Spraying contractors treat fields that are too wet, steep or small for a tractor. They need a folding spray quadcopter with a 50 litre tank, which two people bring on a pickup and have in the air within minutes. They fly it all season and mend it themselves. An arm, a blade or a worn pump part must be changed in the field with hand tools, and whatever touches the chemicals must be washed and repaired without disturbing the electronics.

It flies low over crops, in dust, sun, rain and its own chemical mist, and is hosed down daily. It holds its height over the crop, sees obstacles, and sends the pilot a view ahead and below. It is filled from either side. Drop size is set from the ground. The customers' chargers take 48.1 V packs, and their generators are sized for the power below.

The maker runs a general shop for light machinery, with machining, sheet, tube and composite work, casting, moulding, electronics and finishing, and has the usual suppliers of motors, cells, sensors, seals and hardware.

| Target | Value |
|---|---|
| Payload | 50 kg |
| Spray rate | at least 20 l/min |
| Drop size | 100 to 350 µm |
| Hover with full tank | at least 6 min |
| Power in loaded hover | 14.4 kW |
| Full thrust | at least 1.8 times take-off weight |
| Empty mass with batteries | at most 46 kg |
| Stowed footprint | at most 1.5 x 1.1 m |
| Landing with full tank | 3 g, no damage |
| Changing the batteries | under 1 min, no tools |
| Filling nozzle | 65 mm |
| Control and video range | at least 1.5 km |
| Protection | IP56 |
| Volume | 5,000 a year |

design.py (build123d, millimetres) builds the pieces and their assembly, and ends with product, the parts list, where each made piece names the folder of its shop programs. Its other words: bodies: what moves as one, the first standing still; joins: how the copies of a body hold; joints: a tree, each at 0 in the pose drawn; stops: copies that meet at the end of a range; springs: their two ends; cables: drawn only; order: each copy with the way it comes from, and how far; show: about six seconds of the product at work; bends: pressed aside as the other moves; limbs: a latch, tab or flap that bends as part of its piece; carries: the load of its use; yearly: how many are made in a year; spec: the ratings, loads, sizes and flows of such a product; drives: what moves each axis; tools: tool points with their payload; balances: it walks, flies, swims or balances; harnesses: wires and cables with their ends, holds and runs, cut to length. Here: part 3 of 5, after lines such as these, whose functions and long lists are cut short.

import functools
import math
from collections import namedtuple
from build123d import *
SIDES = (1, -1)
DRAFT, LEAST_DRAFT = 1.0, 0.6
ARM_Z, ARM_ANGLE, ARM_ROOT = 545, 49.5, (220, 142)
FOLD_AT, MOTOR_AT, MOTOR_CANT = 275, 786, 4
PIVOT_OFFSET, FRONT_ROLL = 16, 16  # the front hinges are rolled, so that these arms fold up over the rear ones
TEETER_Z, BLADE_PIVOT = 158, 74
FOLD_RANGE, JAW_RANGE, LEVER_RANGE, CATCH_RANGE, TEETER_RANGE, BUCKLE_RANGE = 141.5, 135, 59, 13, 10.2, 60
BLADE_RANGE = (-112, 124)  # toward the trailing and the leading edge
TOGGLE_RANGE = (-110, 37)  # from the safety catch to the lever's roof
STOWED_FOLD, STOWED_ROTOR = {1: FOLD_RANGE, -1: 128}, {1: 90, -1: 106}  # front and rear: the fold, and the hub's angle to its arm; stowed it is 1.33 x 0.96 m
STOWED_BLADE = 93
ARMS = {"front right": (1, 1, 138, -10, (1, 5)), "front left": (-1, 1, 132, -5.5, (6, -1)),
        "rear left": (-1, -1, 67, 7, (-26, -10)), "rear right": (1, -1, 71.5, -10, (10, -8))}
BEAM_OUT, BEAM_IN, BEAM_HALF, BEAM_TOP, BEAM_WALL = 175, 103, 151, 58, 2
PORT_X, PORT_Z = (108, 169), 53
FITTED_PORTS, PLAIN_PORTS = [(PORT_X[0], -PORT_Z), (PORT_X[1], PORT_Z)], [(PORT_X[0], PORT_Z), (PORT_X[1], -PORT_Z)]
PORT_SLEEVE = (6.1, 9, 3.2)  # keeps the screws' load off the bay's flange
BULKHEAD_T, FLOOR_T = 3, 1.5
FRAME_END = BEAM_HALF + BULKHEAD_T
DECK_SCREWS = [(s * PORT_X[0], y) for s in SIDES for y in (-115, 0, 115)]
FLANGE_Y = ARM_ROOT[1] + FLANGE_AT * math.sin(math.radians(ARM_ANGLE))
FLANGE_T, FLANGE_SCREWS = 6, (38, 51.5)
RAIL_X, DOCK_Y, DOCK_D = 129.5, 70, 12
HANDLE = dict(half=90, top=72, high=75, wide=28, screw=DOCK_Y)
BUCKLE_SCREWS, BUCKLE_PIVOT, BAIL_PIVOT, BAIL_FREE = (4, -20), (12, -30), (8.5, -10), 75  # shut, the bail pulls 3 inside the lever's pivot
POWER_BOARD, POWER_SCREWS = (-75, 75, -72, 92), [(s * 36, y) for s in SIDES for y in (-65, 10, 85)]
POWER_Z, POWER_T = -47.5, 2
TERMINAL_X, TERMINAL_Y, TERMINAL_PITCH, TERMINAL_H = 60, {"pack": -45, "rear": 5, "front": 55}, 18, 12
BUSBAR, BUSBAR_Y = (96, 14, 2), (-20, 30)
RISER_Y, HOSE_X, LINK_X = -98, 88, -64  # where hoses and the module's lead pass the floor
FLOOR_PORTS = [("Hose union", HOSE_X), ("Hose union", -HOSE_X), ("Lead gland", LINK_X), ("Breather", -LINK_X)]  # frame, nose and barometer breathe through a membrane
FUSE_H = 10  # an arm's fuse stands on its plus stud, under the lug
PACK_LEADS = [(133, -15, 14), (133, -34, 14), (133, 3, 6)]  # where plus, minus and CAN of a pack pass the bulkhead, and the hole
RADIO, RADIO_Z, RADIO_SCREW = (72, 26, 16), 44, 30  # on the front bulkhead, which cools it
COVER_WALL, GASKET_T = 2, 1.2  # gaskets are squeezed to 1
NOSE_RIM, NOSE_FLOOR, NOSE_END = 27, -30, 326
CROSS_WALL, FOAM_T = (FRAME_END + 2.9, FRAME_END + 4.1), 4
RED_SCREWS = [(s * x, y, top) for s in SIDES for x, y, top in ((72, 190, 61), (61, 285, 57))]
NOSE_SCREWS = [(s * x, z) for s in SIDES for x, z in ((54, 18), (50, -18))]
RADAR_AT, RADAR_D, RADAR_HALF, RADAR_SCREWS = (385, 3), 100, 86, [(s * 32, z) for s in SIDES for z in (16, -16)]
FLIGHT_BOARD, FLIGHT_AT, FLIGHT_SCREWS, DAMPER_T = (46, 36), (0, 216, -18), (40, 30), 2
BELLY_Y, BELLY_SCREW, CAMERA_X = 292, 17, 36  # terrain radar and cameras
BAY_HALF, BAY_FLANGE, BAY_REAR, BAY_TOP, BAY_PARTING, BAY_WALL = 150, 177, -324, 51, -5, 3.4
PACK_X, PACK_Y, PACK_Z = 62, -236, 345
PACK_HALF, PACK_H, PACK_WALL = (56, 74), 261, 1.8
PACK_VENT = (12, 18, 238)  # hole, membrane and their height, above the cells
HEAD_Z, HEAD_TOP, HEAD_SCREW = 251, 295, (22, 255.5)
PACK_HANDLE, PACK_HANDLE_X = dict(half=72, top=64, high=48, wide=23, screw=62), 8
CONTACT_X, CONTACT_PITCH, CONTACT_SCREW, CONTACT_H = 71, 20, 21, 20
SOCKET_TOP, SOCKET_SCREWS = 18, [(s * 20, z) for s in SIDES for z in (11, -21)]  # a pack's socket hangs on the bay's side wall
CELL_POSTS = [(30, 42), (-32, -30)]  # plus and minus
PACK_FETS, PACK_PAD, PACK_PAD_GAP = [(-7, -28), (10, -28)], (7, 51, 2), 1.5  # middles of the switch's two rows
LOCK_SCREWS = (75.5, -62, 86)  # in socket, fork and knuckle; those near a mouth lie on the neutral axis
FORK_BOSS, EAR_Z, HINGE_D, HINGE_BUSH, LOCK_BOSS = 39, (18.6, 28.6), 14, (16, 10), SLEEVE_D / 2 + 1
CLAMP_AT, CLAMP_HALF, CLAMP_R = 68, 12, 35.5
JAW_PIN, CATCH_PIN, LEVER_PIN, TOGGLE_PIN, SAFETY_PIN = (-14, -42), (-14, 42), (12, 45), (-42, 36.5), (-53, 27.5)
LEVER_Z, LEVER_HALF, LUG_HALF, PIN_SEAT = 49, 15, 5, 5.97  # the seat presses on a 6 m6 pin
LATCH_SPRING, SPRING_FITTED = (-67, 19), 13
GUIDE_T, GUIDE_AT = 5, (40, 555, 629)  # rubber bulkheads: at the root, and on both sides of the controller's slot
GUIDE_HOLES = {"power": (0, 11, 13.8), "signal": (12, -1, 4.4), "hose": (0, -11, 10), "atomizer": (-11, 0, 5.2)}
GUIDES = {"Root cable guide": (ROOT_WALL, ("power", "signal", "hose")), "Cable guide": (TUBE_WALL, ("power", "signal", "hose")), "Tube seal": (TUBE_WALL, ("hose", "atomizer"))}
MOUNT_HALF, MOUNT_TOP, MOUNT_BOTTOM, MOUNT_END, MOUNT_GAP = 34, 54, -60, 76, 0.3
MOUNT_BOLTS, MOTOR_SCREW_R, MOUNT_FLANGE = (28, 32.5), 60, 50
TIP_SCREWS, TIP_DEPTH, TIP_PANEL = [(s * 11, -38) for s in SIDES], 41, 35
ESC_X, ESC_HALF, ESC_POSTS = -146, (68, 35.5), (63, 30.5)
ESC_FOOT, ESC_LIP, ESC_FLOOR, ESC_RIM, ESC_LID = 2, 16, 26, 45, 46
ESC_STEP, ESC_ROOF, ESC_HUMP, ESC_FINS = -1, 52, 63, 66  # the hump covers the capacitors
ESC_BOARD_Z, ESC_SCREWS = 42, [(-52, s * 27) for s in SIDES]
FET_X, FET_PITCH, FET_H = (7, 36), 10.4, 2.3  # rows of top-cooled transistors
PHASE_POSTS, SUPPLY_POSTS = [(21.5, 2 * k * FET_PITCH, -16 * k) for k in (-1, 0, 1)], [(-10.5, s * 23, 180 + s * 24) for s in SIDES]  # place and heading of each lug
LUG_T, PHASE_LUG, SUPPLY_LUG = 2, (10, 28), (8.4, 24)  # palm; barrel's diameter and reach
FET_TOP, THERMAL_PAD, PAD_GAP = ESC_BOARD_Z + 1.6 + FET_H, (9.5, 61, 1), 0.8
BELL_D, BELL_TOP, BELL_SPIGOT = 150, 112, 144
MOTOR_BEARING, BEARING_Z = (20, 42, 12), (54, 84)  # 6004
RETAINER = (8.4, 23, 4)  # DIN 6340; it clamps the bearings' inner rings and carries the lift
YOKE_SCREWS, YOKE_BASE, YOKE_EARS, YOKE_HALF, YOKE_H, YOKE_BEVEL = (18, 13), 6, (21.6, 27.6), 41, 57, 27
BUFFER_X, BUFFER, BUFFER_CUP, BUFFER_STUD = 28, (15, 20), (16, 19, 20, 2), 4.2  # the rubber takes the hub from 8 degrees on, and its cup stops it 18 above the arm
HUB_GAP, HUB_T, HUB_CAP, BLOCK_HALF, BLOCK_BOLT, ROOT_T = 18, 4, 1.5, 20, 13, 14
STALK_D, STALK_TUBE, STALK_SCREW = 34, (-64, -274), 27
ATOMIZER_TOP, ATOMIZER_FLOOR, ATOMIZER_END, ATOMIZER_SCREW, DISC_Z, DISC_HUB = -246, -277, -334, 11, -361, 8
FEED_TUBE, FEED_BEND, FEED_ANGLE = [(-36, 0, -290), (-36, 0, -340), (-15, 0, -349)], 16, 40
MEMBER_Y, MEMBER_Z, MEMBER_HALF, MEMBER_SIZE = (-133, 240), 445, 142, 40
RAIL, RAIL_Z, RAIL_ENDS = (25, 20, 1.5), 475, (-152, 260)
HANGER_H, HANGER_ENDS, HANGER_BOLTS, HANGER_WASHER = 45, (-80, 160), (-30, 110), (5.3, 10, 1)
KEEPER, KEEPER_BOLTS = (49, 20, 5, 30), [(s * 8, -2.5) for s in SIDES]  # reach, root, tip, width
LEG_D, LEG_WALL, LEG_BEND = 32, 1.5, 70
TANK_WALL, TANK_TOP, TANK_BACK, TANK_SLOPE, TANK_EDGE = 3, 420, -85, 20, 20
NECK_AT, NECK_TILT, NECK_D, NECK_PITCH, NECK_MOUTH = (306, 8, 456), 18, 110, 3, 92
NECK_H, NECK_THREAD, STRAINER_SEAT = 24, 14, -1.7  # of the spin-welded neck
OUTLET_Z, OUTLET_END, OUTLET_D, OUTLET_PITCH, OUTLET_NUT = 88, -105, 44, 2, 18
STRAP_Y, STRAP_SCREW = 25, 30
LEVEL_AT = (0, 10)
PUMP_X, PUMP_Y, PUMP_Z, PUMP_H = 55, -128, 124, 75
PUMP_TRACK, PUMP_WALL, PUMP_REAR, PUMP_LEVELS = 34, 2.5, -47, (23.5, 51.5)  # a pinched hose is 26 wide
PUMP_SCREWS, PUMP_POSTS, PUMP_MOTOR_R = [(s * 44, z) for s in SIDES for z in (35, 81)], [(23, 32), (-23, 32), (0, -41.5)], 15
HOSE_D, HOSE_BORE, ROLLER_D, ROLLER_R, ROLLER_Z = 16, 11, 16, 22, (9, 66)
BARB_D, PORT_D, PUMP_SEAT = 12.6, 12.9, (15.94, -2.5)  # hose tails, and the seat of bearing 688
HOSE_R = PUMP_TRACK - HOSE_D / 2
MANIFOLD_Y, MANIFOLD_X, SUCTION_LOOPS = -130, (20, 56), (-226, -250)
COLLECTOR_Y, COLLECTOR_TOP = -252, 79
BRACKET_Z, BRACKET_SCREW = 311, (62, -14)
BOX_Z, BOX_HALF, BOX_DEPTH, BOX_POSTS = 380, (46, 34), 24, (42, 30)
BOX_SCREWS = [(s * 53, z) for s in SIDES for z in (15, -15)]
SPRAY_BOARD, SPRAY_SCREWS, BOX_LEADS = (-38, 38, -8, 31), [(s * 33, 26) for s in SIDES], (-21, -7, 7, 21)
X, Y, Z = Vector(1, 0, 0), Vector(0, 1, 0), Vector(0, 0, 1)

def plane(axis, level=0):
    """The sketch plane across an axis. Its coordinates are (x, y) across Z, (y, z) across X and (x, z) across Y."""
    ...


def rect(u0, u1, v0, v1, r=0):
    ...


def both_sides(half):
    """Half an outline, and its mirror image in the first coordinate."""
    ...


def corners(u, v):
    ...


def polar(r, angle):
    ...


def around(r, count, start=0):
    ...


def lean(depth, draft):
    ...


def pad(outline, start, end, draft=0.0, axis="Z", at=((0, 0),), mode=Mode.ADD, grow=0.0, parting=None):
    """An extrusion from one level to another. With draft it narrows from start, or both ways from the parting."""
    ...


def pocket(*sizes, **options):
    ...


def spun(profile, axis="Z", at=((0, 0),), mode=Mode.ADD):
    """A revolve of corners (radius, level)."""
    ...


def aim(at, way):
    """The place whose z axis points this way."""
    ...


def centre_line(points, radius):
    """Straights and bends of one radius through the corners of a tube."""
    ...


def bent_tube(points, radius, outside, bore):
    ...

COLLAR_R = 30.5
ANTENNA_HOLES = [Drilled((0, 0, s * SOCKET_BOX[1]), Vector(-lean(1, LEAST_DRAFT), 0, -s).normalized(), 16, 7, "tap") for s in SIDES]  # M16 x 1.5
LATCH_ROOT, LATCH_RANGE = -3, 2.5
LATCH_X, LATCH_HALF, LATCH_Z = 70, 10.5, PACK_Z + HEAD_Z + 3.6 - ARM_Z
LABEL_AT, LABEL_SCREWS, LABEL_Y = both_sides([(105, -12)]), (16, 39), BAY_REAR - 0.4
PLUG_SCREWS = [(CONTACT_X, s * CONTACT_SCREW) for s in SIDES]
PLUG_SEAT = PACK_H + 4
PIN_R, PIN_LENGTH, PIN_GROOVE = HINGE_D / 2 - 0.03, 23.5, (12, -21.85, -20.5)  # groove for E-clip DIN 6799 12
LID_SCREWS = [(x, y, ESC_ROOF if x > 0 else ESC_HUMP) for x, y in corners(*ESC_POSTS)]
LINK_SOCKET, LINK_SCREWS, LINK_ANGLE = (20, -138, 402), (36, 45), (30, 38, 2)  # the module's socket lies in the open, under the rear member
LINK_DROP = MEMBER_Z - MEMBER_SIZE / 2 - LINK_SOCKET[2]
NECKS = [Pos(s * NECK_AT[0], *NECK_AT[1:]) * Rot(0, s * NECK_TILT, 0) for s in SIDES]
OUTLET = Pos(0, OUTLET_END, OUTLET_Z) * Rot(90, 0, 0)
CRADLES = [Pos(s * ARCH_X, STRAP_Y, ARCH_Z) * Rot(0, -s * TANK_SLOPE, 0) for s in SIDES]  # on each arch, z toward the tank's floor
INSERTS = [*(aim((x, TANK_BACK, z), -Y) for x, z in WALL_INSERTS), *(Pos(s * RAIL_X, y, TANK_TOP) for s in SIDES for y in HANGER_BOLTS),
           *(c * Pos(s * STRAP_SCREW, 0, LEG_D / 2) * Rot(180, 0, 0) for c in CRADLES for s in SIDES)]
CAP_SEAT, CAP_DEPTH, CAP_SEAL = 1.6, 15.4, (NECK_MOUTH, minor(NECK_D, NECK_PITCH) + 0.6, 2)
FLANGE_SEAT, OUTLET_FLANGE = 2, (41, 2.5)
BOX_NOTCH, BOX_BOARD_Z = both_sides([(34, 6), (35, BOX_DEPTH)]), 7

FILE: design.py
def make_buckle_lever():
    with BuildPart() as part:
        pad([(8, -35, 3), (18, -35, 3), (18, 14), (26, 30), (24.2, 31), (16, 15), (2.05, 12), (2.05, -14)], -13, 13, axis="Y")
        pocket([(0, -36), (19, -36), (19, -24), (16, -24), (16, 15), (0, 15)], -11, 11, axis="Y")
        pocket(4.1, -13, 13, axis="Y", at=[BUCKLE_PIVOT, BAIL_PIVOT])
        pocket(rect(-5, 5, -28, 9, 3), 10, 20, axis="X")
    return part.part


def make_buckle_bail():
    """A loop of 4 mm wire, from the lever's cheeks to behind the keeper's lip."""
    (x, z), hook = BAIL_PIVOT, RAIL_Z + RAIL[1] / 2 - KEEPER[2] - 2 - ARM_Z
    half = [(x, 9, z), (x, 18.5, z), (10, 18.5, hook)]
    path = centre_line([*half, *((u, -v, w) for u, v, w in reversed(half))], 3)
    with BuildPart() as part:
        with BuildSketch(Plane(path @ 0, z_dir=path % 0)):
            Circle(2)
        sweep(path=path)
    return part.part


def make_power_terminal():
    poles = [(0, s * TERMINAL_PITCH / 2) for s in SIDES]
    with BuildPart() as part:
        pad(rect(-8, 8, -18, 18, 2), 0, TERMINAL_H - 2)
        pad(13, 0, TERMINAL_H, at=poles)
        pad(6, 0, TERMINAL_H + 20, at=poles)
    return part.part


def make_cell_stack():
    with BuildPart() as part:
        pad(rect(-53, 53, -69, 69, 6), PACK_WALL + 0.9, 222)
        pad(12, 222, PACK_H, at=CELL_POSTS)
        pocket(5, PACK_H - 10, PACK_H, at=CELL_POSTS)
    return part.part


CONTACT_BLADES = [(0, s * CONTACT_PITCH / 2) for s in SIDES]
CONTACT_Z = ARM_Z + SOCKET_TOP - PACK_Z  # the mating face, above the pack's foot
SOCKET_BACK = BAY_HALF - BAY_WALL - PACK_X - CONTACT_X


def make_pack_plug():
    top = PACK_H - CONTACT_Z
    with BuildPart() as part:
        pad(rect(-9, 9, -25, 25, 3), 0.5, top)  # the bay carries the pack, and the contacts none of it
        pad(10, -14, 1, at=CONTACT_BLADES)
        pad(rect(-4, 4, -1.5, 1.5), -8, 1)
        pocket(3, top - 8, top, at=[(0, y) for _, y in PLUG_SCREWS])
    return part.part


def make_pack_socket():
    with BuildPart() as part:
        pad(rect(-10, 10, -28, 28, 3), -CONTACT_H, 0)
        pad(rect(-28, 28, -45, 0, 3), SOCKET_BACK - 6, SOCKET_BACK, axis="X")
        pocket(10.05, -15, 0, at=CONTACT_BLADES)
        pocket(rect(-4.1, 4.1, -1.6, 1.6), -9, 0)
        pocket(4, SOCKET_BACK - 8, SOCKET_BACK, axis="X", at=[(y, z - SOCKET_TOP) for y, z in SOCKET_SCREWS])
    return part.part


def make_pack_keypad():
    with BuildPart() as part:
        pad(rect(-9, 9, -36, 36, 8), 0, 1)
        pad(13, 1, 2, at=[(0, 25)])
        pad(5, 1, 1.5, at=[(0, y) for y in (8, -4, -16, -28)])
    return part.part


def make_gear_motor():
    with BuildPart() as part:
        spun([(4.1, -3), (10, -3), (10, 0), (27, 0), (27, 9, 3), (22, 14), (22, 48), (24, 48), (24, 60, 2), (7, 60), (7, 76), (0, 76), (0, 20), (4.1, 20)])
        pocket(3, 0, 8, at=around(PUMP_MOTOR_R, 3, 90))
    return part.part


def make_gear_motor_shaft():
    with BuildPart() as part:
        pad(8, -PUMP_H - 5.5, 19.9)
        pad(rect(-4, 4, -4, 4, 0.5), -PUMP_H + 0.5, -4)
        pad(12, -8.1, -3.2)
    return part.part


def make_atomizer_motor():
    with BuildPart() as part:
        spun([(0, 0), (17, 0), (17, -18), (21, -28), (21, -56, 2), (6, -60), (2.6, -60), (2.6, -20), (0, -20)])
        pocket(3, -7, 0, at=[(0, s * ATOMIZER_SCREW) for s in SIDES])
    return part.part


def make_atomizer_shaft():
    with BuildPart() as part:
        pad(5, -7, ATOMIZER_FLOOR - DISC_Z - 20.1)
        pad(9, DISC_HUB, DISC_HUB + 3)
        pocket(rect(2, 4, -3, 3), -7, DISC_HUB)
    return part.part


def make_pump_hose():
    end = PUMP_REAR + PUMP_WALL + 0.7
    return bent_tube([(HOSE_R, end, 0), (HOSE_R, HOSE_R, 0), (-HOSE_R, HOSE_R, 0), (-HOSE_R, end, 0)], HOSE_R, HOSE_D, HOSE_BORE)


def suction_span(k, side=1):
    """From a manifold tail to its pump inlet, across x and z."""
    return Vector(side * (PUMP_X - HOSE_R - MANIFOLD_X[k]), 0, PUMP_Z + PUMP_LEVELS[k] - OUTLET_Z)


def make_suction_hose(k):
    span = suction_span(k).length
    return bent_tube([(0, MANIFOLD_Y - 11, 0), (0, SUCTION_LOOPS[k], 0), (span, SUCTION_LOOPS[k], 0), (span, PUMP_Y + PUMP_REAR - 2, 0)], span / 2 - 1, HOSE_D, HOSE_BORE)


# ---------------------------------------------------------------- Putting it together
# Every screw in a tapped metal hole takes medium threadlocker; only that of the motor shaft is listed as a join
PLACES, BODIES = {}, {"module": []}
JOINS, JOINTS, STOPS, SPRINGS, BENDS, DRIVES, LIMBS, GROUPS, HARNESSES = ([] for _ in range(9))


class Stage:
    """A sub-assembly: it places copies in its own frame, and keeps the order in which they go on."""

    def __init__(self, name, frame, body):
        self.name, self.frame, self.body, self.steps = name, frame, body, []

    def at(self, *point):
        return [round(v, 3) for v in (self.frame * Pos(*point)).position]

    def way(self, direction):
        return [round(v, 6) for v in (self.frame * Pos(direction)).position - self.frame.position]

    def within(self, place, body=None):
        """The same sub-assembly, seen from another frame or body."""
        other = Stage(self.name, self.frame * place, body or self.body)
        other.steps = self.steps
        return other

    def copy(self, piece, place=Pos(), body=None):
        PLACES.setdefault(piece, []).append(self.frame * place)
        name = f"{piece}-{len(PLACES[piece])}"
        BODIES.setdefault(body or self.body, []).append(name)
        return name

    def step(self, names, way=Z, travel=80, **words):
        self.steps.append({"put": names, **(words or ({"from": self.way(way), "travel": travel} if self.steps else {}))})

    def put(self, piece, place=Pos(), way=Z, travel=80, body=None, join=(), **words):
        """join: the kind of join, then the copies that it is joined to."""
        name = self.copy(piece, place, body)
        self.step([name], way, travel, **words)
        JOINS.extend([name, other, join[0]] for other in join[1:])
        return name

    def fasten(self, piece, points, way=Z, travel=25, **words):
        """Screws, nuts or inserts that all go in from one way."""
        names = [self.copy(piece, aim(p, way)) for p in points]
        self.step(names, way, travel, **words)
        return names

    def unit(self, fixed, moving, place, body, way, travel=80):
        """A bought unit of two parts, of which the second is on another body."""
        names = [self.copy(fixed, place), self.copy(moving, place, body)]
        self.step(names, way, travel)
        return names

    def take(self, other, way=Z, travel=80, **words):
        GROUPS.append({"group": other.name, "steps": other.steps})
        self.step([f"@{other.name}"], way, travel, **words)

    def joint(self, name, moves, point, axis, kind="hinge", **words):
        JOINTS.append({"name": name, "type": kind, "on": self.body, "moves": moves, "at": self.at(*point), "axis": self.way(axis), **words})


def build_motor(name, tip, hand, angle):
    """The motor on an arm's tip. Gives the stator, the teeter buffers and their cups."""
    spinning = f"{name} rotor"
    rotor = Stage(f"{name} bell", tip.frame * Rot(0, 0, angle), spinning)
    bell = rotor.put("Motor bell")
    magnets = rotor.put("Magnet ring", way=-Z, join=("glue", bell))
    shaft = rotor.put("Motor shaft", join=("press", bell))
    rotor.put("Teeter yoke", Pos(0, 0, BELL_TOP))
    rotor.fasten("Screw M5x16", [(*p, BELL_TOP + YOKE_BASE) for p in corners(*YOKE_SCREWS)])
    cups = rotor.fasten("Buffer cup", [(s * BUFFER_X, 0, BELL_TOP + YOKE_BASE) for s in SIDES], travel=60)
    buffers = rotor.fasten("Teeter buffer", [(s * BUFFER_X, 0, BELL_TOP + YOKE_BASE + BUFFER_CUP[3]) for s in SIDES], travel=60)

    motor = Stage(f"{name} motor", tip.frame, tip.body)
    base = motor.put("Motor base")
    for z in reversed(BEARING_Z):
        outer, inner = motor.unit("Motor bearing outer ring", "Motor bearing inner ring", Pos(0, 0, z), spinning, -Z)
        JOINS.extend([[outer, base, "press"], [inner, shaft, "press"]])
        if z == BEARING_Z[1]:
            motor.unit("Outer spacer", "Inner spacer", Pos(0, 0, BEARING_Z[0] + MOTOR_BEARING[2]), spinning, -Z)
    stator = motor.put("Stator", join=("glue", base))
    motor.take(rotor)
    motor.put("Shaft retainer", Pos(0, 0, MOUNT_TOP - RETAINER[2]), -Z, body=spinning)
    motor.put("Button screw M8x16", aim((0, 0, MOUNT_TOP - RETAINER[2]), -Z), -Z, 25, spinning, ("glue", shaft))  # threadlocker
    tip.take(motor)
    tip.fasten("Screw M6x12", [(*p, MOUNT_FLANGE + 0.05) for p in around(MOTOR_SCREW_R, 4, 45)], -Z)
    tip.joint(spinning, spinning, (0, 0, BELL_TOP), Z * hand)
    DRIVES.append({"joint": spinning, "by": [stator, magnets], "rated": 21, "peak": 37, "speed": 14100})  # loaded hover: 245 N and 17.6 N m at 1,600 rpm; 530 N at 2,350 rpm
    return stator, buffers, cups


def build_propeller(name, aircraft, bell, hand, buffers, cups, **_):
    """Teetering hub and folding blades. Each blade's nut sets its friction; its bush is short by 0.3 to let it."""
    *_, teeter, folds = ARMS[name]
    on_bell, rocking = aircraft.within(bell, f"{name} rotor"), f"{name} hub"
    hub = Stage(f"{name} propeller", bell * Pos(0, 0, TEETER_Z) * Rot(0, teeter, 0), rocking)
    face = HUB_GAP / 2 + HUB_T
    lower = hub.put("Hub plate", Pos(0, 0, -face))
    block = hub.put("Teeter block")
    for s in SIDES:
        hub.put("Teeter bush", aim((0, s * BLOCK_HALF, 0), -Y * s), Y * s, join=("press", block))
    for k, fold in enumerate(folds):
        blade_name, root = f"{name} blade {k + 1}", hub.within(Rot(0, 0, 180 * k) * Pos(BLADE_PIVOT, 0, 0))
        root.put("Blade bush", Pos(0, 0, -HUB_GAP / 2))
        root.put("Blade washer", Pos(0, 0, -HUB_GAP / 2))
        turning = "anticlockwise" if hand > 0 else "clockwise"
        moulding = Stage(blade_name, root.frame * Rot(0, 0, fold), blade_name)
        core = moulding.put(f"Blade core {turning}")
        blade = moulding.put(f"Blade {turning}", join=("overmould", core))
        root.take(moulding)
        washer = root.put("Blade washer", Pos(0, 0, ROOT_T / 2))
        root.joint(blade_name, blade_name, (0, 0, 0), Z * hand, range=[end - hand * fold for end in BLADE_RANGE], holds_by=[washer, blade], after={rocking: -teeter})
    hub.put("Hub plate", Pos(0, 0, HUB_GAP / 2))
    hub.put("Hub cap", Pos(0, 0, face))
    hub.fasten("Screw M5x35", [(s * BLOCK_BOLT, 0, face + HUB_CAP) for s in SIDES], travel=45)
    hub.fasten("Locknut M5", [(s * BLOCK_BOLT, 0, -face) for s in SIDES], -Z)
    hub.fasten("Blade screw", [(s * BLADE_PIVOT, 0, face) for s in SIDES], travel=45)  # its ground shoulder bears the blade's 7 kN in both plates
    hub.fasten("Washer M8", [(s * BLADE_PIVOT, 0, -face) for s in SIDES], -Z)
    hub.fasten("Locknut M8", [(s * BLADE_PIVOT, 0, -face - 1.6) for s in SIDES], -Z)
    on_bell.take(hub)
    washers = [on_bell.put("Teeter washer", aim((0, s * BLOCK_HALF, TEETER_Z), Y * s)) for s in SIDES]
    on_bell.fasten("Teeter screw", [(0, YOKE_EARS[1], TEETER_Z)], Y, 75)
    on_bell.fasten("Locknut M6", [(0, -YOKE_EARS[1], TEETER_Z)], -Y)
    on_bell.joint(rocking, rocking, (0, 0, TEETER_Z), Y, range=[-TEETER_RANGE - teeter, TEETER_RANGE - teeter], holds_by=[washers[0], block])
    STOPS.extend({"joint": rocking, "at": s * TEETER_RANGE - teeter, "between": [lower, cup]} for s, cup in zip(SIDES, cups))
    BENDS.extend([buffer, lower] for buffer in buffers)


def build_stalk(name, tip, hand):
    """The spray stalk under a rear motor. Gives the atomizer's motor and the hose's union."""
    spinning, stalk = f"{name} atomizer", Stage(f"{name} stalk", tip.frame * Rot(0, 0, hand * FEED_ANGLE), tip.body)
    housing = stalk.put("Atomizer housing")
    motor, shaft = stalk.copy("Atomizer motor", Pos(0, 0, ATOMIZER_FLOOR)), stalk.copy("Atomizer motor shaft", Pos(0, 0, DISC_Z), spinning)
    stalk.step([motor, shaft], -Z, 110)
    feed = stalk.put("Feed tube", way=-Z, join=("glue", housing))
    union = stalk.put("Feed union", Pos(FEED_TUBE[0]), join=("press", feed))  # its collet bites the tube and can be released
    stalk.fasten("Button screw M3x8", [(0, s * ATOMIZER_SCREW, STALK_TUBE[1]) for s in SIDES], travel=45)
    stalk.put("Spray disc", Pos(0, 0, DISC_Z), -Z, body=spinning)
    stalk.within(Pos(), spinning).fasten("Locknut M5", [(0, 0, DISC_Z)], -Z)
    tube = stalk.put("Stalk tube", Pos(0, 0, STALK_TUBE[1]), join=("glue", housing))
    stalk.put("Stalk head", Rot(0, 0, -hand * FEED_ANGLE), join=("glue", tube))
    tip.take(stalk, -Z)
    tip.fasten("Screw M4x10", [(0, s * STALK_SCREW, STALK_TUBE[0]) for s in SIDES], -Z, 70)
    tip.joint(spinning, spinning, (0, 0, DISC_Z), Z)
    DRIVES.append({"joint": spinning, "by": [motor, shaft], "rated": 0.06, "peak": 0.15, "speed": 96000})  # 16,000 rpm up to 1.8 l/min, 2,600 rpm at the full 11 l/min
    return motor, union

def build_latch(name, fold, fork, hand):
    """The jaw, and the over-centre lever that draws it onto the knuckle."""
    jaw_name, lever_name, toggle_name, catch_name = (f"{name} {part}" for part in ("jaw", "latch", "toggle", "catch"))
    clamp = fold.within(Pos(CLAMP_AT, 0, 0) * Rot(0, 0, 90 - 90 * hand))
    level = {f"{name} hub": -ARMS[name][3]}  # a blade that hangs over the latch is lifted
    strut = Vector(0, *CATCH_PIN) - Vector(0, *TOGGLE_PIN)
    along = Location(Plane((0, *TOGGLE_PIN), X, strut))
    adjuster = Stage(f"{name} adjuster", clamp.frame * along, toggle_name)
    screw = adjuster.put("Toggle screw", Pos(0, 0, strut.length - 6.54))
    adjuster.put("Thin nut M5", Pos(0, 0, 5), -Z, 20)

    latch = Stage(f"{name} lever", clamp.frame, lever_name)
    lever = latch.put("Latch lever")
    dowel = latch.put("Cross dowel", along, X, 40, toggle_name)
    latch.take(adjuster, path=[adjuster.way(Z * 12), latch.way(Z * -40)])

    swing = clamp.within(Pos(), jaw_name)
    anvil = clamp.put("Pin 6x22", aim((-11, *CATCH_PIN), X), X * hand, 30, join=("press", fork))
    jaw = swing.put("Clamp jaw", way=Y)
    clamp.put("Pin 6x22", aim((-11, *JAW_PIN), X), X * hand, 30, join=("press", fork))
    swing.take(latch, Z - Y)
    swing.put("Pin 6x30", aim((-LEVER_HALF, *LEVER_PIN), X), X * hand, 40, join=("press", jaw))
    latch.steps = clamp.steps
    spring = latch.put("Latch spring", Pos(0, *LATCH_SPRING), -Z)
    catch = latch.put("Safety catch", way=-Z, travel=100, body=catch_name)
    latch.put("Pin 3x30", aim((-LEVER_HALF, *SAFETY_PIN), X), X * hand, 40, join=("press", lever))
    clamp.joint(jaw_name, jaw_name, (0, *JAW_PIN), -X, range=[0, JAW_RANGE], holds_by=[screw, anvil], after={lever_name: LEVER_RANGE, **level})
    swing.joint(lever_name, lever_name, (0, *LEVER_PIN), -X, range=[0, LEVER_RANGE], holds_by=[catch, fork], after={catch_name: CATCH_RANGE, **level})
    latch.joint(toggle_name, toggle_name, (0, *TOGGLE_PIN), X, range=list(TOGGLE_RANGE), holds_by="hand", after={catch_name: CATCH_RANGE, lever_name: LEVER_RANGE, **level})  # it is laid on its pin, like a buckle's bail
    latch.joint(catch_name, catch_name, (0, *SAFETY_PIN), -X, range=[0, CATCH_RANGE])
    SPRINGS.append({"copy": spring, "from": [catch_name, clamp.at(0, *LATCH_SPRING)], "to": [lever_name, clamp.at(0, LATCH_SPRING[0], LATCH_SPRING[1] + SPRING_FITTED)]})
    STOPS.extend({"joint": joint, "at": at, "between": pair} for joint, at, *pair in (
        (jaw_name, JAW_RANGE, jaw, fork), (lever_name, LEVER_RANGE, lever, jaw), (lever_name, 0, lever, fork), (catch_name, 0, catch, lever), (catch_name, CATCH_RANGE, catch, dowel)))
    return jaw


def arm_heading(sx, sy):
    return math.degrees(math.atan2(sy * math.sin(math.radians(ARM_ANGLE)), sx * math.cos(math.radians(ARM_ANGLE))))


def stowed_blades(name):
    """Joint values that level a hub and lay its two blades side by side."""
    sx, sy, angle, teeter, folds = ARMS[name]
    hand = -sx * sy
    turn = (arm_heading(sx, sy) + hand * STOWED_ROTOR[sy] - angle + 180) % 360 - 180
    return {f"{name} hub": -teeter, f"{name} rotor": round(hand * turn, 1), **{f"{name} blade {k + 1}": STOWED_BLADE * s - hand * fold for k, (s, fold) in enumerate(zip(SIDES, folds))}}


STOWED_BLADES = {joint: value for name in ARMS for joint, value in stowed_blades(name).items()}


def fit_guide(arm, k, tube, front):
    """Presses a rubber bulkhead into its tube. A front arm has no hose and no atomizer: their holes are plugged."""
    piece, (_, uses) = list(GUIDES.items())[k]
    disc = arm.within(Location(plane("X", GUIDE_AT[k])))
    way, travel = (Z, 300) if k else (-Z, 80)
    guide = disc.put(piece, way=way, travel=travel, join=("press", tube))
    for use, plug in (("hose", "Sealing plug 10"), ("atomizer", "Sealing plug 5")):
        if front and use in uses:
            disc.put(plug, Pos(*GUIDE_HOLES[use][:2]), way, travel, join=("press", guide))
    return guide


def build_arm(name, platform):
    """One arm with its socket. Gives the frames and copies that its wiring needs."""
    sx, sy, angle, teeter, folds = ARMS[name]
    hand = -sx * sy  # 1: it folds toward its own +y, and its rotor turns anticlockwise
    heading, front = arm_heading(sx, sy), sy > 0
    root, flip = platform.within(Pos(sx * ARM_ROOT[0], sy * ARM_ROOT[1], 0) * Rot(0, 0, heading)), Rot(90 - 90 * hand, 0, 0)
    for s in SIDES:
        platform.put("Pin 5x14", aim((sx * (BEAM_OUT - 8), sy * FLANGE_Y, s * FLANGE_SCREWS[1]), X * sx), X * sx, 20, join=("press", f"Side beam-{1 if sx > 0 else 2}"))
    socket = root.put("Arm socket", flip, Vector(polar(1, hand * ARM_ANGLE)))
    platform.fasten("Screw M6x16", [(sx * (BEAM_OUT + FLANGE_T), sy * FLANGE_Y + y, z) for y, z in corners(*FLANGE_SCREWS)], X * sx)
    antennas = [root.fasten(piece if front else "Blanking plug", [h.at], -h.along)[0] for piece, h in zip(("RTK antenna", "Link antenna"), ANTENNA_HOLES)]

    arm, outer_body = Stage(f"{name} arm", root.frame, "platform"), f"{name} arm"
    fold = arm.within(Pos(FOLD_AT, 0, 0) * Rot(front * hand * FRONT_ROLL, 0, 0))
    outer = fold.within(Pos(), outer_body)
    tip = arm.within(Pos(MOTOR_AT, 0, 0) * Rot(hand * MOTOR_CANT, 0, 0), outer_body)
    inner_tube = arm.put(f"Inner tube {name}" if front else "Inner tube")
    guides = [fit_guide(arm, 0, inner_tube, front)]
    fork = fold.put("Hinge fork", flip, X, join=("glue", inner_tube))
    for s in SIDES:
        fold.put("Hinge bush", aim((0, hand * PIVOT_OFFSET, s * FORK_BOSS), -Z * s), Z * s, join=("press", fork))
    knuckle = outer.put("Hinge knuckle", flip, Y * hand)
    for s in SIDES:
        pivot = outer.within(Pos(0, hand * PIVOT_OFFSET, s * FORK_BOSS) * Rot(0, 0, -90 * hand) * Rot(90 - 90 * s, 0, 0))
        pivot.put("Hinge clip", Pos(0, 0, PIN_GROOVE[1] + 0.02), -X, 40, join=("snap", pivot.put("Hinge pin", travel=25)))
    tube = tip.put("Outer tube " + (name if front else "anticlockwise" if hand > 0 else "clockwise"), way=X, join=("glue", knuckle))
    guides += [fit_guide(arm.within(Pos(), outer_body), k, tube, front) for k in (1, 2)]
    for s in SIDES:
        fold.fasten("Button screw M4x6", [(LOCK_SCREWS[1], 0, s * LOCK_BOSS)], Z * s)
        outer.fasten("Button screw M4x8", [(LOCK_SCREWS[2], s * COLLAR_R, 0)], Y * s)
    jaw = build_latch(name, fold, fork, hand)
    fold.joint(f"{name} fold", outer_body, (0, hand * PIVOT_OFFSET, 0), Z * hand, range=[0, FOLD_RANGE], holds_by=[jaw, knuckle],
               after={f"{name} latch": LEVER_RANGE, f"{name} jaw": JAW_RANGE, **STOWED_BLADES})
    STOPS.extend({"joint": f"{name} fold", "at": at, "between": [knuckle, fork]} for at in (0, FOLD_RANGE))

    tip.put("Motor mount left", way=Y)
    tip.put("Motor mount right", way=-Y)
    tip.fasten("Screw M6x80", [(x, sy * hand * MOUNT_HALF, z) for x, z in corners(*MOUNT_BOLTS)], Y * sy * hand, 95)
    tip.fasten("Locknut M6", [(x, -sy * hand * MOUNT_HALF, z) for x, z in corners(*MOUNT_BOLTS)], Y * -sy * hand)
    tip.put("Tip cover", Pos(MOUNT_END, 0, 0), X)
    tip.fasten("Screw M4x40", [(MOUNT_END + TIP_PANEL, *p) for p in TIP_SCREWS], X, 45)
    box = tip.within(Pos(ESC_X, 0, 0))
    tray = box.put("Controller tray", join=("glue", tube))  # bedded in sealant round the slot
    posts = [p[:2] for p in PHASE_POSTS + SUPPLY_POSTS]
    JOINS.extend([insert, tray, "press"] for insert in box.fasten("Insert M5", [(*p, ESC_BOARD_Z - LUG_T) for p in posts]))
    seal = box.put("Phase seal", Location(plane("X", ESC_HALF[0] - 3)), join=("glue", tray))
    for s in SIDES:
        box.put("Arm saddle", Pos(s * ESC_POSTS[0], 0, 0) * Rot(0, 0, 90), -Z)
    box.fasten("Tapping screw 4.2x13", [(*p, ESC_FOOT - 1.5) for p in corners(*ESC_POSTS)], -Z)

    root.take(arm, X)  # bonded for good: a spare arm comes with its socket, on four screws
    JOINS.append([inner_tube, socket, "glue"])
    for s in SIDES:
        root.fasten("Button screw M4x8", [(LOCK_SCREWS[0], s * COLLAR_R, 0)], Y * s)
    tip.steps = box.steps = platform.steps  # the rest goes on at the aircraft, once the cables are pulled
    stator, buffers, cups = build_motor(name, tip, hand, angle - heading)
    stalk = build_stalk(name, tip, hand) if sy < 0 else None
    # Each lug is crimped on and laid on its post; the board is plugged, laid on the lugs and clamped to them from above
    ends = []
    for piece, (barrel, reach), places in (("Phase lug", PHASE_LUG, PHASE_POSTS), ("Supply lug", SUPPLY_LUG, SUPPLY_POSTS)):
        for x, y, turn in places:
            lug = box.within(Pos(x, y, ESC_BOARD_Z) * Rot(0, 0, turn))
            ends.append({"drawn": lug.put(piece), "by": "ring M5", "at": lug.at(reach, 0, -1 - barrel / 2), "out": lug.way(X), "fitted_in_place": True})
    board = box.put("Speed controller board", Pos(0, 0, ESC_BOARD_Z))
    box.fasten("Tapping screw 2.9x9.5", [(*p, ESC_BOARD_Z + 1.6) for p in ESC_SCREWS])
    box.fasten("Terminal screw", [(*p, ESC_BOARD_Z + 1.6) for p in posts])
    box.put("Controller gasket", Pos(0, 0, ESC_RIM))
    sink = Stage(f"{name} heat sink", box.frame, outer_body)
    lid = sink.put("Controller lid")
    for x in FET_X:
        sink.put("Thermal pad", Pos(x, 0, FET_TOP + PAD_GAP - THERMAL_PAD[2]), -Z, join=("glue", lid))  # by its own tack
    box.take(sink, Z, 90)
    box.fasten("Tapping screw 4.2x19", LID_SCREWS[:2], travel=90)
    box.fasten("Tapping screw 4.2x32", LID_SCREWS[2:], travel=90)
    box.put("Lamp lens", Pos(0, 0, ESC_HUMP), join=("glue", lid))
    return dict(root=root, tip=tip, guides=guides, board=board, stator=stator, stalk=stalk, antennas=antennas, seal=seal, ends=ends, hand=hand, buffers=buffers, cups=cups,
                bell=tip.frame * Rot(0, 0, angle - heading))


def build_nose(platform):
    nose = Stage("nose", platform.frame, "platform")
    nose.put("Nose shell")
    nose.put("Obstacle radar", Pos(0, *RADAR_AT), Y)
    slack = lambda z: COVER_WALL * (1 + 0.35 * (NOSE_RIM - z + 3.8) / (NOSE_RIM - NOSE_FLOOR - COVER_WALL))  # the end walls' thickness at a height
    nose.fasten("Button screw M4x10", [(x, NOSE_END - slack(z), z) for x, z in RADAR_SCREWS], -Y, 15)
    for piece, x in (("Forward camera", -CAMERA_X), ("Terrain radar", 0), ("Downward camera", CAMERA_X)):
        nose.put(piece, Pos(x, BELLY_Y, NOSE_FLOOR), -Z)
        nose.fasten("Button screw M3x8", [(x, BELLY_Y + s * BELLY_SCREW, NOSE_FLOOR + COVER_WALL) for s in SIDES])
    platform.take(nose, Y)  # bedded on flange sealant
    platform.fasten("Button screw M4x12", [(x, FRAME_END + slack(z), z) for x, z in NOSE_SCREWS], Y, 15)
    platform.fasten("Locknut M4", [(x, BEAM_HALF, z) for x, z in NOSE_SCREWS], -Y)
    posts = [(x, FLIGHT_AT[1] + y) for x, y in corners(*FLIGHT_SCREWS)]
    platform.fasten("Board damper", [(*p, FLIGHT_AT[2] - DAMPER_T) for p in posts], travel=70)
    platform.put("Flight board", Pos(FLIGHT_AT))
    platform.fasten("Tapping screw 2.9x9.5", [(*p, FLIGHT_AT[2] + 1.6) for p in posts], travel=70)
    platform.put("Nose gasket", Pos(0, 0, NOSE_RIM), travel=50)
    platform.put("Link radio", Pos(0, FRAME_END, RADIO_Z), Y)
    platform.fasten("Button screw M3x8", [(s * RADIO_SCREW, BEAM_HALF, RADIO_Z) for s in SIDES], -Y)


def build_platform():
    platform = Stage("platform", Pos(0, 0, ARM_Z), "platform")
    floor = platform.put("Floor plate", Pos(0, 0, -BEAM_TOP - FLOOR_T))
    JOINS.extend([name, floor, "press"] for name in platform.fasten("Standoff", [(*p, -BEAM_TOP - FLOOR_T) for p in POWER_SCREWS]))
    for piece, x in FLOOR_PORTS:
        platform.put(piece, Pos(x, RISER_Y, -BEAM_TOP - FLOOR_T), -Z)
        platform.fasten("Panel nut", [(x, RISER_Y, -BEAM_TOP)])
    for s in SIDES:
        beam = platform.within(Rot(0, 0, 90 - 90 * s))
        beam.put("Side beam")
        beam.put("Carrying handle", Pos(RAIL_X, 0, BEAM_TOP))
        beam.fasten("Tapping screw 4.2x13", [(RAIL_X, t * HANDLE["screw"], BEAM_TOP - BEAM_WALL) for t in SIDES], -Z)
    platform.fasten("Button screw M4x10", [(*p, -BEAM_TOP - FLOOR_T) for p in DECK_SCREWS], -Z)
    platform.put("Front bulkhead", Location(plane("Y", FRAME_END)), Y)  # the frame's metal faces meet on flange sealant
    platform.fasten("Fitted screw 6x10", [(x, FRAME_END, z) for x, z in both_sides(FITTED_PORTS)], Y)
    platform.fasten("Button screw M5x12", [(x, FRAME_END, z) for x, z in both_sides(PLAIN_PORTS)], Y)
    platform.put("Rear bulkhead", Location(plane("Y", -BEAM_HALF)), -Y)
    platform.fasten("Fitted screw 6x10", [(x, -FRAME_END, z) for x, z in both_sides(FITTED_PORTS[:1])], -Y)
    platform.fasten("Button screw M5x12", [(x, -FRAME_END, z) for x, z in both_sides(PLAIN_PORTS[:1])], -Y)
    platform.put("Battery bay", way=-Y)
    platform.fasten("Flange sleeve", [(x, -FRAME_END, z) for x, z in corners(PORT_X[1], PORT_Z)], -Y)
    platform.fasten("Fitted screw 6x12", [(x, -FRAME_END - PORT_SLEEVE[2], z) for x, z in both_sides(FITTED_PORTS[1:])], -Y)
    platform.fasten("Screw M5x16", [(x, -FRAME_END - PORT_SLEEVE[2], z) for x, z in both_sides(PLAIN_PORTS[1:])], -Y)
    for x, z in LABEL_AT:
        platform.put("Label plate", Pos(x, 0, z) * Location(plane("Y", LABEL_Y)), -Y)
        platform.fasten("Tapping screw 2.2x4.5", [(x + u, LABEL_Y - 0.5, z + v) for u, v in corners(*LABEL_SCREWS)], -Y)

    power = Stage("distribution", platform.frame * Pos(0, 0, POWER_Z), "platform")
    board = power.put("Distribution board")
    for y in BUSBAR_Y:
        power.put("Busbar", Pos(0, y, -BUSBAR[2]), -Z, join=("solder", board))
    terminals = {(s, kind): power.put("Power terminal", Pos(s * TERMINAL_X, y, POWER_T), join=("solder", board)) for s in SIDES for kind, y in TERMINAL_Y.items()}
    power.fasten("Arm fuse", [(*studs(s, kind)["+48V"][:2], POWER_T + TERMINAL_H) for s in SIDES for kind in ("front", "rear")])
    platform.take(power, Z, 130)
    platform.fasten("Button screw M3x8", [(*p, POWER_Z + POWER_T) for p in POWER_SCREWS])
    build_nose(platform)
    arms = {name: build_arm(name, platform) for name in ARMS}
    return platform, terminals, arms


def studs(s, kind):
    """A terminal's poles and the faces for their lugs; those beside a busbar are on its net."""
    plus, top = TERMINAL_PITCH / 2 * (-1 if kind == "rear" else 1), POWER_Z + POWER_T + TERMINAL_H
    return {"+48V": (s * TERMINAL_X, TERMINAL_Y[kind] + plus, top + FUSE_H * (kind != "pack")), "GND": (s * TERMINAL_X, TERMINAL_Y[kind] - plus, top)}


def fit_supply(platform):
    """The packs' sockets, and the nuts on all lugs. Gives the grommets of each side."""
    grommets = {}
    for s in SIDES:
        grommets[s] = [platform.put("Lead grommet" if d > 10 else "Signal grommet", aim((s * x, -BEAM_HALF, z), -Y), Y, 15, join=("press", "Rear bulkhead-1")) for x, z, d in PACK_LEADS]
        platform.put("Battery socket", Pos(s * (PACK_X + CONTACT_X), PACK_Y, SOCKET_TOP) * Rot(0, 0, 90 - 90 * s))
        platform.fasten("Button screw M4x10", [(s * (BAY_HALF - 0.13), PACK_Y + y, z) for y, z in SOCKET_SCREWS], X * s)
    for s, kind, (net, (x, y, z)) in ((s, kind, stud) for s in SIDES for kind in TERMINAL_Y for stud in reversed(studs(s, kind).items())):
        platform.fasten("Fuse nut" if net != "GND" and kind != "pack" else "Lug nut", [(x, y, z + 1.6)], travel=110)
    return grommets


def fit_buckles(platform):
    for s, side in zip(SIDES, ("right", "left")):
        beam = platform.within(Rot(0, 0, 90 - 90 * s))
        buckle, name = beam.within(Pos(BEAM_OUT, 0, 0)), f"{side} buckle"
        base, lever, bail = (buckle.copy(piece, body=body) for piece, body in (("Buckle base", None), ("Buckle lever", name), ("Buckle bail", f"{side} bail")))
        buckle.step([base, lever, bail], path=[[0, 0, -3], buckle.way(X * 40)])
        beam.fasten("Button screw M4x10", [(BEAM_OUT + 2, 0, z) for z in BUCKLE_SCREWS], X)
        beam.fasten("Locknut M4", [(BEAM_OUT - BEAM_WALL, 0, z) for z in BUCKLE_SCREWS], -X, path=[beam.way(X * -80), [0, 0, 200]])
        buckle.joint(name, name, (BUCKLE_PIVOT[0], 0, BUCKLE_PIVOT[1]), Y, range=[0, BUCKLE_RANGE], holds_by=[base, lever], after={f"{side} bail": BAIL_FREE})
        buckle.within(Pos(), name).joint(f"{side} bail", f"{side} bail", (BAIL_PIVOT[0], 0, BAIL_PIVOT[1]), -Y, slack=True)


def close_covers(platform):
    platform.put("Deck gasket", Pos(0, 0, BEAM_TOP), travel=30)
    platform.put("Top cover", Pos(0, 0, 1), travel=30)
    platform.fasten("Button screw M4x10", [(*p, BEAM_TOP + 1 + COVER_WALL) for p in DECK_SCREWS])
    hood = Stage("red cover", platform.frame, "platform")
    cover = hood.put("Red cover")
    hood.put("Arch gasket", Location(plane("Y", FRAME_END + FOAM_T)), path=[[0, -2, 0], [0, 0, -60]], join=("glue", cover))  # self-adhesive, closed cells
    platform.take(hood, travel=50)
    platform.fasten("Tapping screw 3.5x13", [(x, y, NOSE_RIM - 2.5) for x, y, _ in RED_SCREWS], -Z, path=[[0, 0, -90], [0, 350, 0]])


def build_battery(s, side, aircraft):
    name = f"{side} battery"
    pack = Stage(name, Pos(s * PACK_X, PACK_Y, PACK_Z) * Rot(0, 0, 90 - 90 * s), name)
    first = pack.put("Battery shell")
    cells = pack.put("Cell stack", way=-Y, travel=160, join=("glue", first))
    second = pack.put("Battery shell", Rot(0, 0, 180), -Y, 160, join=("weld", first))
    for t, shell in zip(SIDES, (first, second)):
        pack.put("Vent membrane", aim((0, t * PACK_HALF[1], PACK_VENT[2]), Y * t), Y * t, join=("glue", shell))  # a failing cell's gas blows it off
    board = pack.put("Battery board", Pos(0, 0, PACK_H))
    plug = pack.put("Battery plug", Pos(CONTACT_X, 0, CONTACT_Z), -Z, join=("solder", board))
    pack.fasten("Button screw M5x10", [(*p, PACK_H + 1.6) for p in CELL_POSTS])
    lid = Stage(f"{name} head", pack.frame, name)
    head = lid.put("Battery head")
    lid.put("Battery handle", Pos(PACK_HANDLE_X, 0, HEAD_TOP))
    lid.fasten("Tapping screw 4.2x13", [(PACK_HANDLE_X, t * PACK_HANDLE["screw"], HEAD_TOP - 2) for t in SIDES], -Z)
    keypad = lid.put("Battery keypad", Pos(38, 0, HEAD_TOP), join=("glue", head))
    sink = lid.put("Pack heat sink", way=-Z, join=("glue", head))
    for place in PACK_FETS:
        lid.put("Pack thermal pad", Pos(*place, PACK_H + 1.6 + FET_H + PACK_PAD_GAP - PACK_PAD[2]), -Z, join=("glue", sink))  # by its own tack
    pack.take(lid)  # bedded on silicone, which also fills the gap round the plug and, last, the wells over its screws
    pack.fasten("Button screw M3x10", [(*p, PLUG_SEAT) for p in PLUG_SCREWS], travel=40)
    for t in SIDES:
        pack.fasten("Tapping screw 2.9x9.5", [(x, t * 76.4, z) for x, z in both_sides([HEAD_SCREW])], Y * t)
    for (x, y, z), up in (((58.1, 76.1, HEAD_TOP), 1), ((55.4, PACK_HALF[1], 0.6), -1)):
        for a, b in corners(1, 1):
            place = Location(Plane((a * x, b * y, z), x_dir=X * -a if a * b * up < 0 else Y * -b, z_dir=Z * -up))
            pack.put("Corner bumper", place, Z * up, join=("glue", head if up > 0 else first if b > 0 else second))
    aircraft.take(pack, Z, 280)
    latch = f"{side} battery latch"
    LIMBS.append({"name": latch, "of": "Battery bay-1", "box": [[s * LATCH_X - LATCH_HALF, BAY_REAR - 1, LATCH_ROOT], [s * LATCH_X + LATCH_HALF, BAY_REAR + 11, 70]],
                  "at": [s * LATCH_X, BAY_REAR + 1.7, ARM_Z + LATCH_ROOT], "axis": [1, 0, 0], "range": [0, LATCH_RANGE]})
    JOINTS.append({"name": name, "type": "slide", "on": "platform", "moves": name, "at": pack.at(0, 0, 0), "axis": [0, 0, 1], "range": [0, 280], "comes_out": True,
                   "holds_by": "hand", "after": {latch: LATCH_RANGE}})  # the hand holds it on its way, the latch once it is home
    STOPS.append({"joint": name, "at": 0, "between": [head, "Battery bay-1"]})
    return dict(pack=pack, cells=cells, board=board, plug=plug, keypad=keypad)


def fit_hose(module, piece, place, tails, clips):
    """Pushes a hose onto its tails, with its clips slid on before."""
    aside = Stage("", module.frame, module.body)
    hose = aside.put(piece, place, join=("press", *tails))
    for point, way in clips:
        aside.put("Hose clip", aim(point, -Y), way, 20, join=("clamp", hose))
    aside.name = f"{hose} with clips"
    module.take(aside, -Y)
    return hose


def build_pump(s, side, module):
    name, hoses = f"{side} pump", {}
    pump = Stage(name, Pos(s * PUMP_X, PUMP_Y, PUMP_Z), "module")
    rotor = Stage(f"{name} rotor", pump.frame, name)
    lower = rotor.put("Roller carrier", Pos(0, 0, ROLLER_Z[0] - 0.3))
    pins = [rotor.put("Roller pin", Pos(*p, ROLLER_Z[0] - 4), join=("press", lower)) for p in around(ROLLER_R, 4, 45)]
    rotor.fasten("Pump roller", [(*p, ROLLER_Z[0]) for p in around(ROLLER_R, 4, 45)], travel=60)  # pins and hoses are greased
    rotor.put("Roller carrier", Pos(0, 0, ROLLER_Z[1] + 0.3) * Rot(180, 0, 0), join=("press", *pins))
    housing = pump.put("Pump housing")
    outer, inner = pump.unit("Pump bearing outer ring", "Pump bearing inner ring", Pos(0, 0, PUMP_SEAT[1]), name, Z)
    pump.put("Rotor spacer", Pos(0, 0, PUMP_WALL), body=name)
    for z in PUMP_LEVELS:  # the hoses are drawn flat round the rollers, between the cheeks, and go in with the rotor
        loop = rotor.within(Pos(0, 0, z), "module")
        hose = hoses[z] = loop.put("Pump hose", way=Y, travel=100)
        for t in SIDES:
            loop.put("Ear clip", aim((t * HOSE_R, PUMP_REAR + 5, 0), Y), -Y, 20, join=("clamp", hose))  # crimped only once its coupling is in
    pump.take(rotor, Z, 100)
    couplings = {(t * s, z): pump.put("Hose coupling", Pos(t * HOSE_R, PUMP_REAR, z), -Y, join=("press", hose)) for z, hose in hoses.items() for t in SIDES}
    drive = Stage(f"{name} drive", pump.frame * Pos(0, 0, PUMP_H), "module")
    drive.put("Pump lid")
    motor, shaft = drive.unit("Pump motor", "Pump motor shaft", Pos(0, 0, 3), name, Z)
    drive.fasten("Button screw M3x8", [(*p, 0) for p in around(PUMP_MOTOR_R, 3, 90)], -Z)
    JOINS.extend([[outer, housing, "press"], [inner, shaft, "press"]])  # the shaft is a push fit, so that the drive lifts off for a change of hose
    pump.take(drive)
    pump.fasten("Tapping screw 4.2x13", [(*p, PUMP_H + 3) for p in PUMP_POSTS])
    module.take(pump, -Y)
    module.fasten("Button screw M5x12", [(s * PUMP_X + x, TANK_BACK - 3.4 + lean(abs(z - PUMP_H) - 4, LEAST_DRAFT), PUMP_Z + z) for x, z in PUMP_SCREWS], -Y)
    pump.joint(name, name, (0, 0, 0), Z * -s)
    DRIVES.append({"joint": name, "by": [motor, shaft], "rated": 2.5, "peak": 5, "speed": 3100})  # 2 hoses x 11 ml a turn x 510 rpm = 11 l/min

    port, x = PUMP_Y + PUMP_REAR - 2, s * (PUMP_X + HOSE_R)
    links = []
    for k, z in enumerate(PUMP_LEVELS):
        place = Location(Plane((s * MANIFOLD_X[k], 0, OUTLET_Z), x_dir=suction_span(k, s), z_dir=suction_span(k, s).cross(Y)))
        fit_hose(module, ("Lower suction hose", "Upper suction hose")[k], place, ("Manifold-1", couplings[-1, z]),
                 [((s * MANIFOLD_X[k], MANIFOLD_Y - 15, OUTLET_Z), Y), ((s * (PUMP_X - HOSE_R), port - 3, PUMP_Z + z), Y)])
        links.append(fit_hose(module, "Outlet hose", aim((x, port, PUMP_Z + z), -Y), [couplings[1, z]], [((x, port - 3, PUMP_Z + z), Y), ((x, COLLECTOR_Y + 20, PUMP_Z + z), -Y)]))
    collector = module.put("Collector", Pos(x, COLLECTOR_Y, PUMP_Z), -Y, join=("press", *links))
    union = module.put("Push-in cartridge", Pos(x, COLLECTOR_Y, PUMP_Z + COLLECTOR_TOP), join=("press", collector))  # its barbs bite into the seat
    return dict(motor=motor, union=union)


def build_module():
    module = Stage("module", Pos(), "module")
    tank = module.put("Tank")
    for place in INSERTS:
        module.within(place).put("Tank insert", travel=20, join=("press", tank))
    grommet = module.put("Sensor grommet", Pos(*LEVEL_AT, TANK_TOP), join=("press", tank))
    module.put("Level sensor", Pos(*LEVEL_AT, TANK_TOP), join=("press", grommet))
    outlet = module.within(OUTLET)
    outlet.put("Outlet nipple", join=("weld", tank))
    outlet.put("Filter washer")
    suction = Stage("suction", Pos(), "module")
    manifold = suction.put("Manifold", Pos(0, MANIFOLD_Y, OUTLET_Z))
    suction.put("Drain plug", aim((70, MANIFOLD_Y, OUTLET_Z), X), X, join=("press", manifold))
    suction.put("Outlet cap", OUTLET * Pos(0, 0, FLANGE_SEAT + OUTLET_FLANGE[1]), Y)
    suction.put("Outlet flange", OUTLET * Pos(0, 0, FLANGE_SEAT), Y, join=("weld", manifold))
    module.take(suction, -Y)
    pumps = {s: build_pump(s, side, module) for s, side in zip(SIDES, ("right", "left"))}
    module.put("Hose bracket", Pos(0, TANK_BACK, BRACKET_Z), -Y)
    module.fasten("Button screw M5x12", [(x, TANK_BACK - 3.05, BRACKET_Z + z) for x, z in both_sides([BRACKET_SCREW])], -Y)
    box = module.within(Pos(0, 0, BOX_Z) * Location(plane("Y", TANK_BACK)))
    box.put("Spray box")
    box.fasten("Button screw M5x10", [(*p, 2.5) for p in BOX_SCREWS])
    box.put("Spray board", Pos(0, 0, BOX_BOARD_Z))
    box.fasten("Tapping screw 2.2x6.5", [(*p, BOX_BOARD_Z + 1.6) for p in SPRAY_SCREWS])
    box.put("Lead seal", Location(plane("Y", 3 - BOX_HALF[1])), join=("glue", "Spray box-1"))

    top, bottom = RAIL_Z + RAIL[1] / 2, RAIL_Z - RAIL[1] / 2
    for s, side, neck in zip(SIDES, ("right", "left"), NECKS):
        rail = Stage(f"{side} rail", Pos(s * RAIL_X, 0, 0), "module")
        rail.put("Rail", Pos(0, 0, RAIL_Z))
        rail.put("Keeper", Rot(0, 0, 90 - 90 * s) * Pos(RAIL[0] / 2, 0, top) * Rot(180, 0, 0), X * s)
        rail.fasten("Screw M5x35", [(-s * RAIL[0] / 2, y, RAIL_Z + z) for y, z in KEEPER_BOLTS], X * -s, 45)
        rail.fasten("Screw M6x30", [(0, t * DOCK_Y, bottom) for t in SIDES], -Z, 40)
        rail.fasten("Dock pin", [(0, t * DOCK_Y, top) for t in SIDES])
        module.put("Tank hanger", Pos(s * RAIL_X, 0, TANK_TOP + HANGER_H / 2))
        for y in HANGER_BOLTS:
            module.put("Hanger spacer", Pos(s * RAIL_X, y, TANK_TOP + RAIL[2]), Y * math.copysign(1, y))
        module.take(rail)
        module.fasten("Washer M5", [(s * RAIL_X, y, top) for y in HANGER_BOLTS])
        module.fasten("Screw M5x75", [(s * RAIL_X, y, top + HANGER_WASHER[2]) for y in HANGER_BOLTS], travel=90)
        filler = module.within(neck)
        filler.put("Filler neck", join=("weld", tank))
        filler.put("Strainer", Pos(0, 0, STRAINER_SEAT))
        lid = Stage(f"{side} cap", filler.frame * Pos(0, 0, CAP_SEAT), f"{side} cap")
        cap = lid.put("Filler cap")
        lid.put("Vent valve", way=-Z, join=("snap", cap))
        lid.put("Cap seal", Pos(0, 0, -CAP_SEAL[2]), -Z, join=("press", cap))
        filler.take(lid, Z, 30)
        filler.joint(f"{side} cap", f"{side} cap", (0, 0, 0), Z, "screw", pitch=NECK_PITCH, range=[0, 1440], comes_out=True)
        TETHERS.append({"d": 1.5, "finish": "stainless steel", "through": [  # wire rope that swivels on the cap's boss; without its eyes and ferrules
            [f"{side} cap", filler.at(0, -14, CAP_SEAT + 5), filler.way(Z / 3 - Y)], ["module", filler.at(0, -NECK_D / 2 - 3, CAP_SEAT + 10), filler.way(-Y)],
            ["module", filler.at(0, -NECK_D / 2 - 22, -NECK_H / 2), filler.way(-Z)], ["module", filler.at(0, -NECK_D / 2 - 6, -NECK_H - 12), filler.way(Y - Z)]]})
    for y in MEMBER_Y:
        module.put("Cross member", Pos(0, y, MEMBER_Z), Y * math.copysign(1, y))
    for s, side, cradle in zip(SIDES, ("right", "left"), CRADLES):
        module.put(f"Leg {side}", way=X * s, travel=300)
        under = module.within(cradle)
        under.put("Leg saddle", way=-Z)
        under.fasten("Button screw M5x10", [(t * STRAP_SCREW, 0, LEG_D / 2 - 1.5) for t in SIDES], -Z)
    module.fasten("Screw M6x70", [(s * RAIL_X, y, top) for s in SIDES for y in MEMBER_Y], Z, 80)
    module.fasten("Locknut M6", [(s * RAIL_X, y, MEMBER_Z - MEMBER_SIZE / 2) for s in SIDES for y in MEMBER_Y], -Z, 12)
    x, y, z = LINK_SOCKET
    bracket = Stage("module socket", Pos(x, y, z), "module")
    bracket.put("Socket bracket", Pos(0, 0, LINK_DROP))
    bracket.put("Module socket", aim((0, 0, 0), X), -X)
    bracket.fasten("Panel nut", [(LINK_ANGLE[2], 0, 0)], X, 35)
    module.take(bracket, -Y)
    module.fasten("Button screw M4x8", [(x, MEMBER_Y[0], z + LINK_DROP - LINK_ANGLE[2]) for x in LINK_SCREWS], -Z, path=[[0, 0, -9], [0, -60, 0]])
    below = [[0, -1, 0], [0, 0, -35], [0, -80, 0]]
    box.put("Box gasket", Pos(0, 0, BOX_DEPTH), path=below)
    box.put("Spray box lid", Pos(0, 0, BOX_DEPTH + 1), path=below)
    box.fasten("Tapping screw 2.9x9.5", [(*p, BOX_DEPTH + 3.5) for p in corners(*BOX_POSTS)])
    return module, pumps


TETHERS = []
AIRCRAFT, PUMPS = build_module()
PLATFORM, TERMINALS, ARM_PARTS = build_platform()
GROMMETS = fit_supply(PLATFORM)
AIRCRAFT.take(PLATFORM, Z, 100)
fit_buckles(AIRCRAFT.within(PLATFORM.frame, "platform"))
close_covers(AIRCRAFT.within(PLATFORM.frame, "platform"))
for arm_name, arm_parts in ARM_PARTS.items():
    build_propeller(arm_name, AIRCRAFT, **arm_parts)
PACKS = {s: build_battery(s, side, AIRCRAFT) for s, side in zip(SIDES, ("right", "left"))}
# Two buckles lock the platform onto its dock pins. With the risers pulled from the collectors and the lead unplugged, two people lift it right off;
# the slide gives only the 30 mm that clear the pins with these left in
JOINTS.insert(0, {"name": "release", "type": "slide", "on": "module", "moves": "platform", "at": [0, 0, ARM_Z], "axis": [0, 0, 1], "range": [0, 30], "comes_out": True,
                  "holds_by": ["Buckle bail-1", "Keeper-1"], "after": {f"{side} {joint}": value for side in ("right", "left") for joint, value in (("buckle", BUCKLE_RANGE), ("bail", BAIL_FREE))}})
STOPS.append({"joint": "release", "at": 0, "between": ["Side beam-1", "Dock pin-1"]})


# ---------------------------------------------------------------- Wiring
# +48V: two 13-cell packs in parallel, 300 to 330 A for the 7 minutes of a loaded hover, and 880 A for seconds at full thrust. Each pack has a key that opens its transistors,
#   and a 300 A fuse that bears its 440 A for over a minute.
#   Rotors: 72 A each, 94 A at rated torque and 220 A for seconds, from a 125 A fuse through the arm to its speed controller. At 0.122 N m/A a phase carries 117 A rms in hover
#   and 247 A at full thrust. The controller measures and limits this current, brakes electrically and needs no encoder.
#   Atomizers: 2 A each, from the fused port of the rear speed controllers. Pumps: 4.1 A each behind 6.3 A fuses on the spray board, which is fed through a 10 A fuse.
# +12V: converter on the distribution board, 3 A, for the flight board, both radars and the link radio. The spray board makes its own for the level sensor.
# +5V: from the link radio, for both cameras, whose video it sends. The RTK antennas are fed through their coax.
# CAN joins all boards, radars and atomizers. RUN is the flight board's wired stop: when it falls, the rotors stop.
RUN_BUS, FED_BUS, SENSOR_BUS = ["CANH", "CANL", "RUN", "GND"], ["+48V", "GND", "CANH", "CANL"], ["+12V", "GND", "CANH", "CANL"]
NOSE_LINK, LEVEL_LINK = [*SENSOR_BUS, "RUN", "VSENSE"], ["+12V", "GND", "LEVEL"]
BALANCE_LEAD = ["GND", *(f"CELL{n}" for n in range(1, 13)), "+48V", "NTC", "GND"]
CAMERA_LINK, RADIO_LINK = ["+5V", "GND", "USB_P", "USB_N"], ["+12V", "GND", "LINK_TX", "LINK_RX"]
KEYPAD_LEAD = ["GND", "LED1", "LED2", "LED3", "LED4", "KEY"]
BUS_SOCKETS = {(s, kind): (f"J{3 + 2 * k + (s < 0)}", y) for s in SIDES for k, (kind, y) in enumerate({"pack": -40, "rear": -5, "front": 70}.items())}


def pump_link(n):
    return ["+48V", "GND", f"PWM{n}", f"TACH{n}"]


def end(stage, copy, by, at, out, **words):
    return {"on": copy, "by": by, "at": stage.at(*at), "out": stage.way(out), **words}


def port(board, ref, **words):
    return {"board": board, "ref": ref, **words}


def grip(stage, copy, at, along):
    return {"by": copy, "at": stage.at(*at), "along": stage.way(along)}


def lugs(s, kind):
    plus, minus = studs(s, kind).values()
    return end(PLATFORM, TERMINALS[s, kind], "ring M6", (Vector(plus) + Vector(minus)) / 2, X * s, row=[0, 0, 1], mm2=16,  # tubular lugs
               pins={"1": PLATFORM.at(*plus), "2": PLATFORM.at(*minus)})

CORE_COLOURS = ["red", "black", "yellow", "green", "white", "blue"]


def cores(nets, amps):
    """Net, pin, colour and current of a link whose first two pins carry its supply."""
    return [(net, str(k + 1), CORE_COLOURS[k % len(CORE_COLOURS)], amps if k < 2 else 0.05) for k, net in enumerate(nets)]


def wires(nets, size, amps):
    return {"wires": [[net, f"a.{pin}", f"b.{pin}", f"{size} {colour}", current] for net, pin, colour, current in cores(nets, amps)]}


def cable(kind, d, nets=(), amps=0):
    listed = {"cores": [[net, pin, pin, colour, current] for net, pin, colour, current in cores(nets, amps)]} if nets else {}
    return {"cables": [{"kind": kind, "d": d, "from": "a", "to": "b", **listed}]}


def hose(colour):
    return cable(f"{colour} PU hose 10x8", GUIDE_HOLES["hose"][2])


def link(name, after, a, way, b, content, cover=None, **holds):
    """A harness with one run. way: its free lengths, lead points and holds."""
    run = ["a", *way, "b"]
    HARNESSES.append({"name": name, "after": after, "ends": {"a": a, "b": b}, "holds": holds, "runs": [{"via": run, "cover": cover} if cover else run], **content})


POWER, FLIGHT, SPRAY = "Distribution board-1", "Flight board-1", "Spray board-1"
RADIO_UNIT, DRIVE_CABLE, FEED_CABLE = "Link radio-1", ("4x0.5 cable", 5.7), ("4x1 cable", 7)
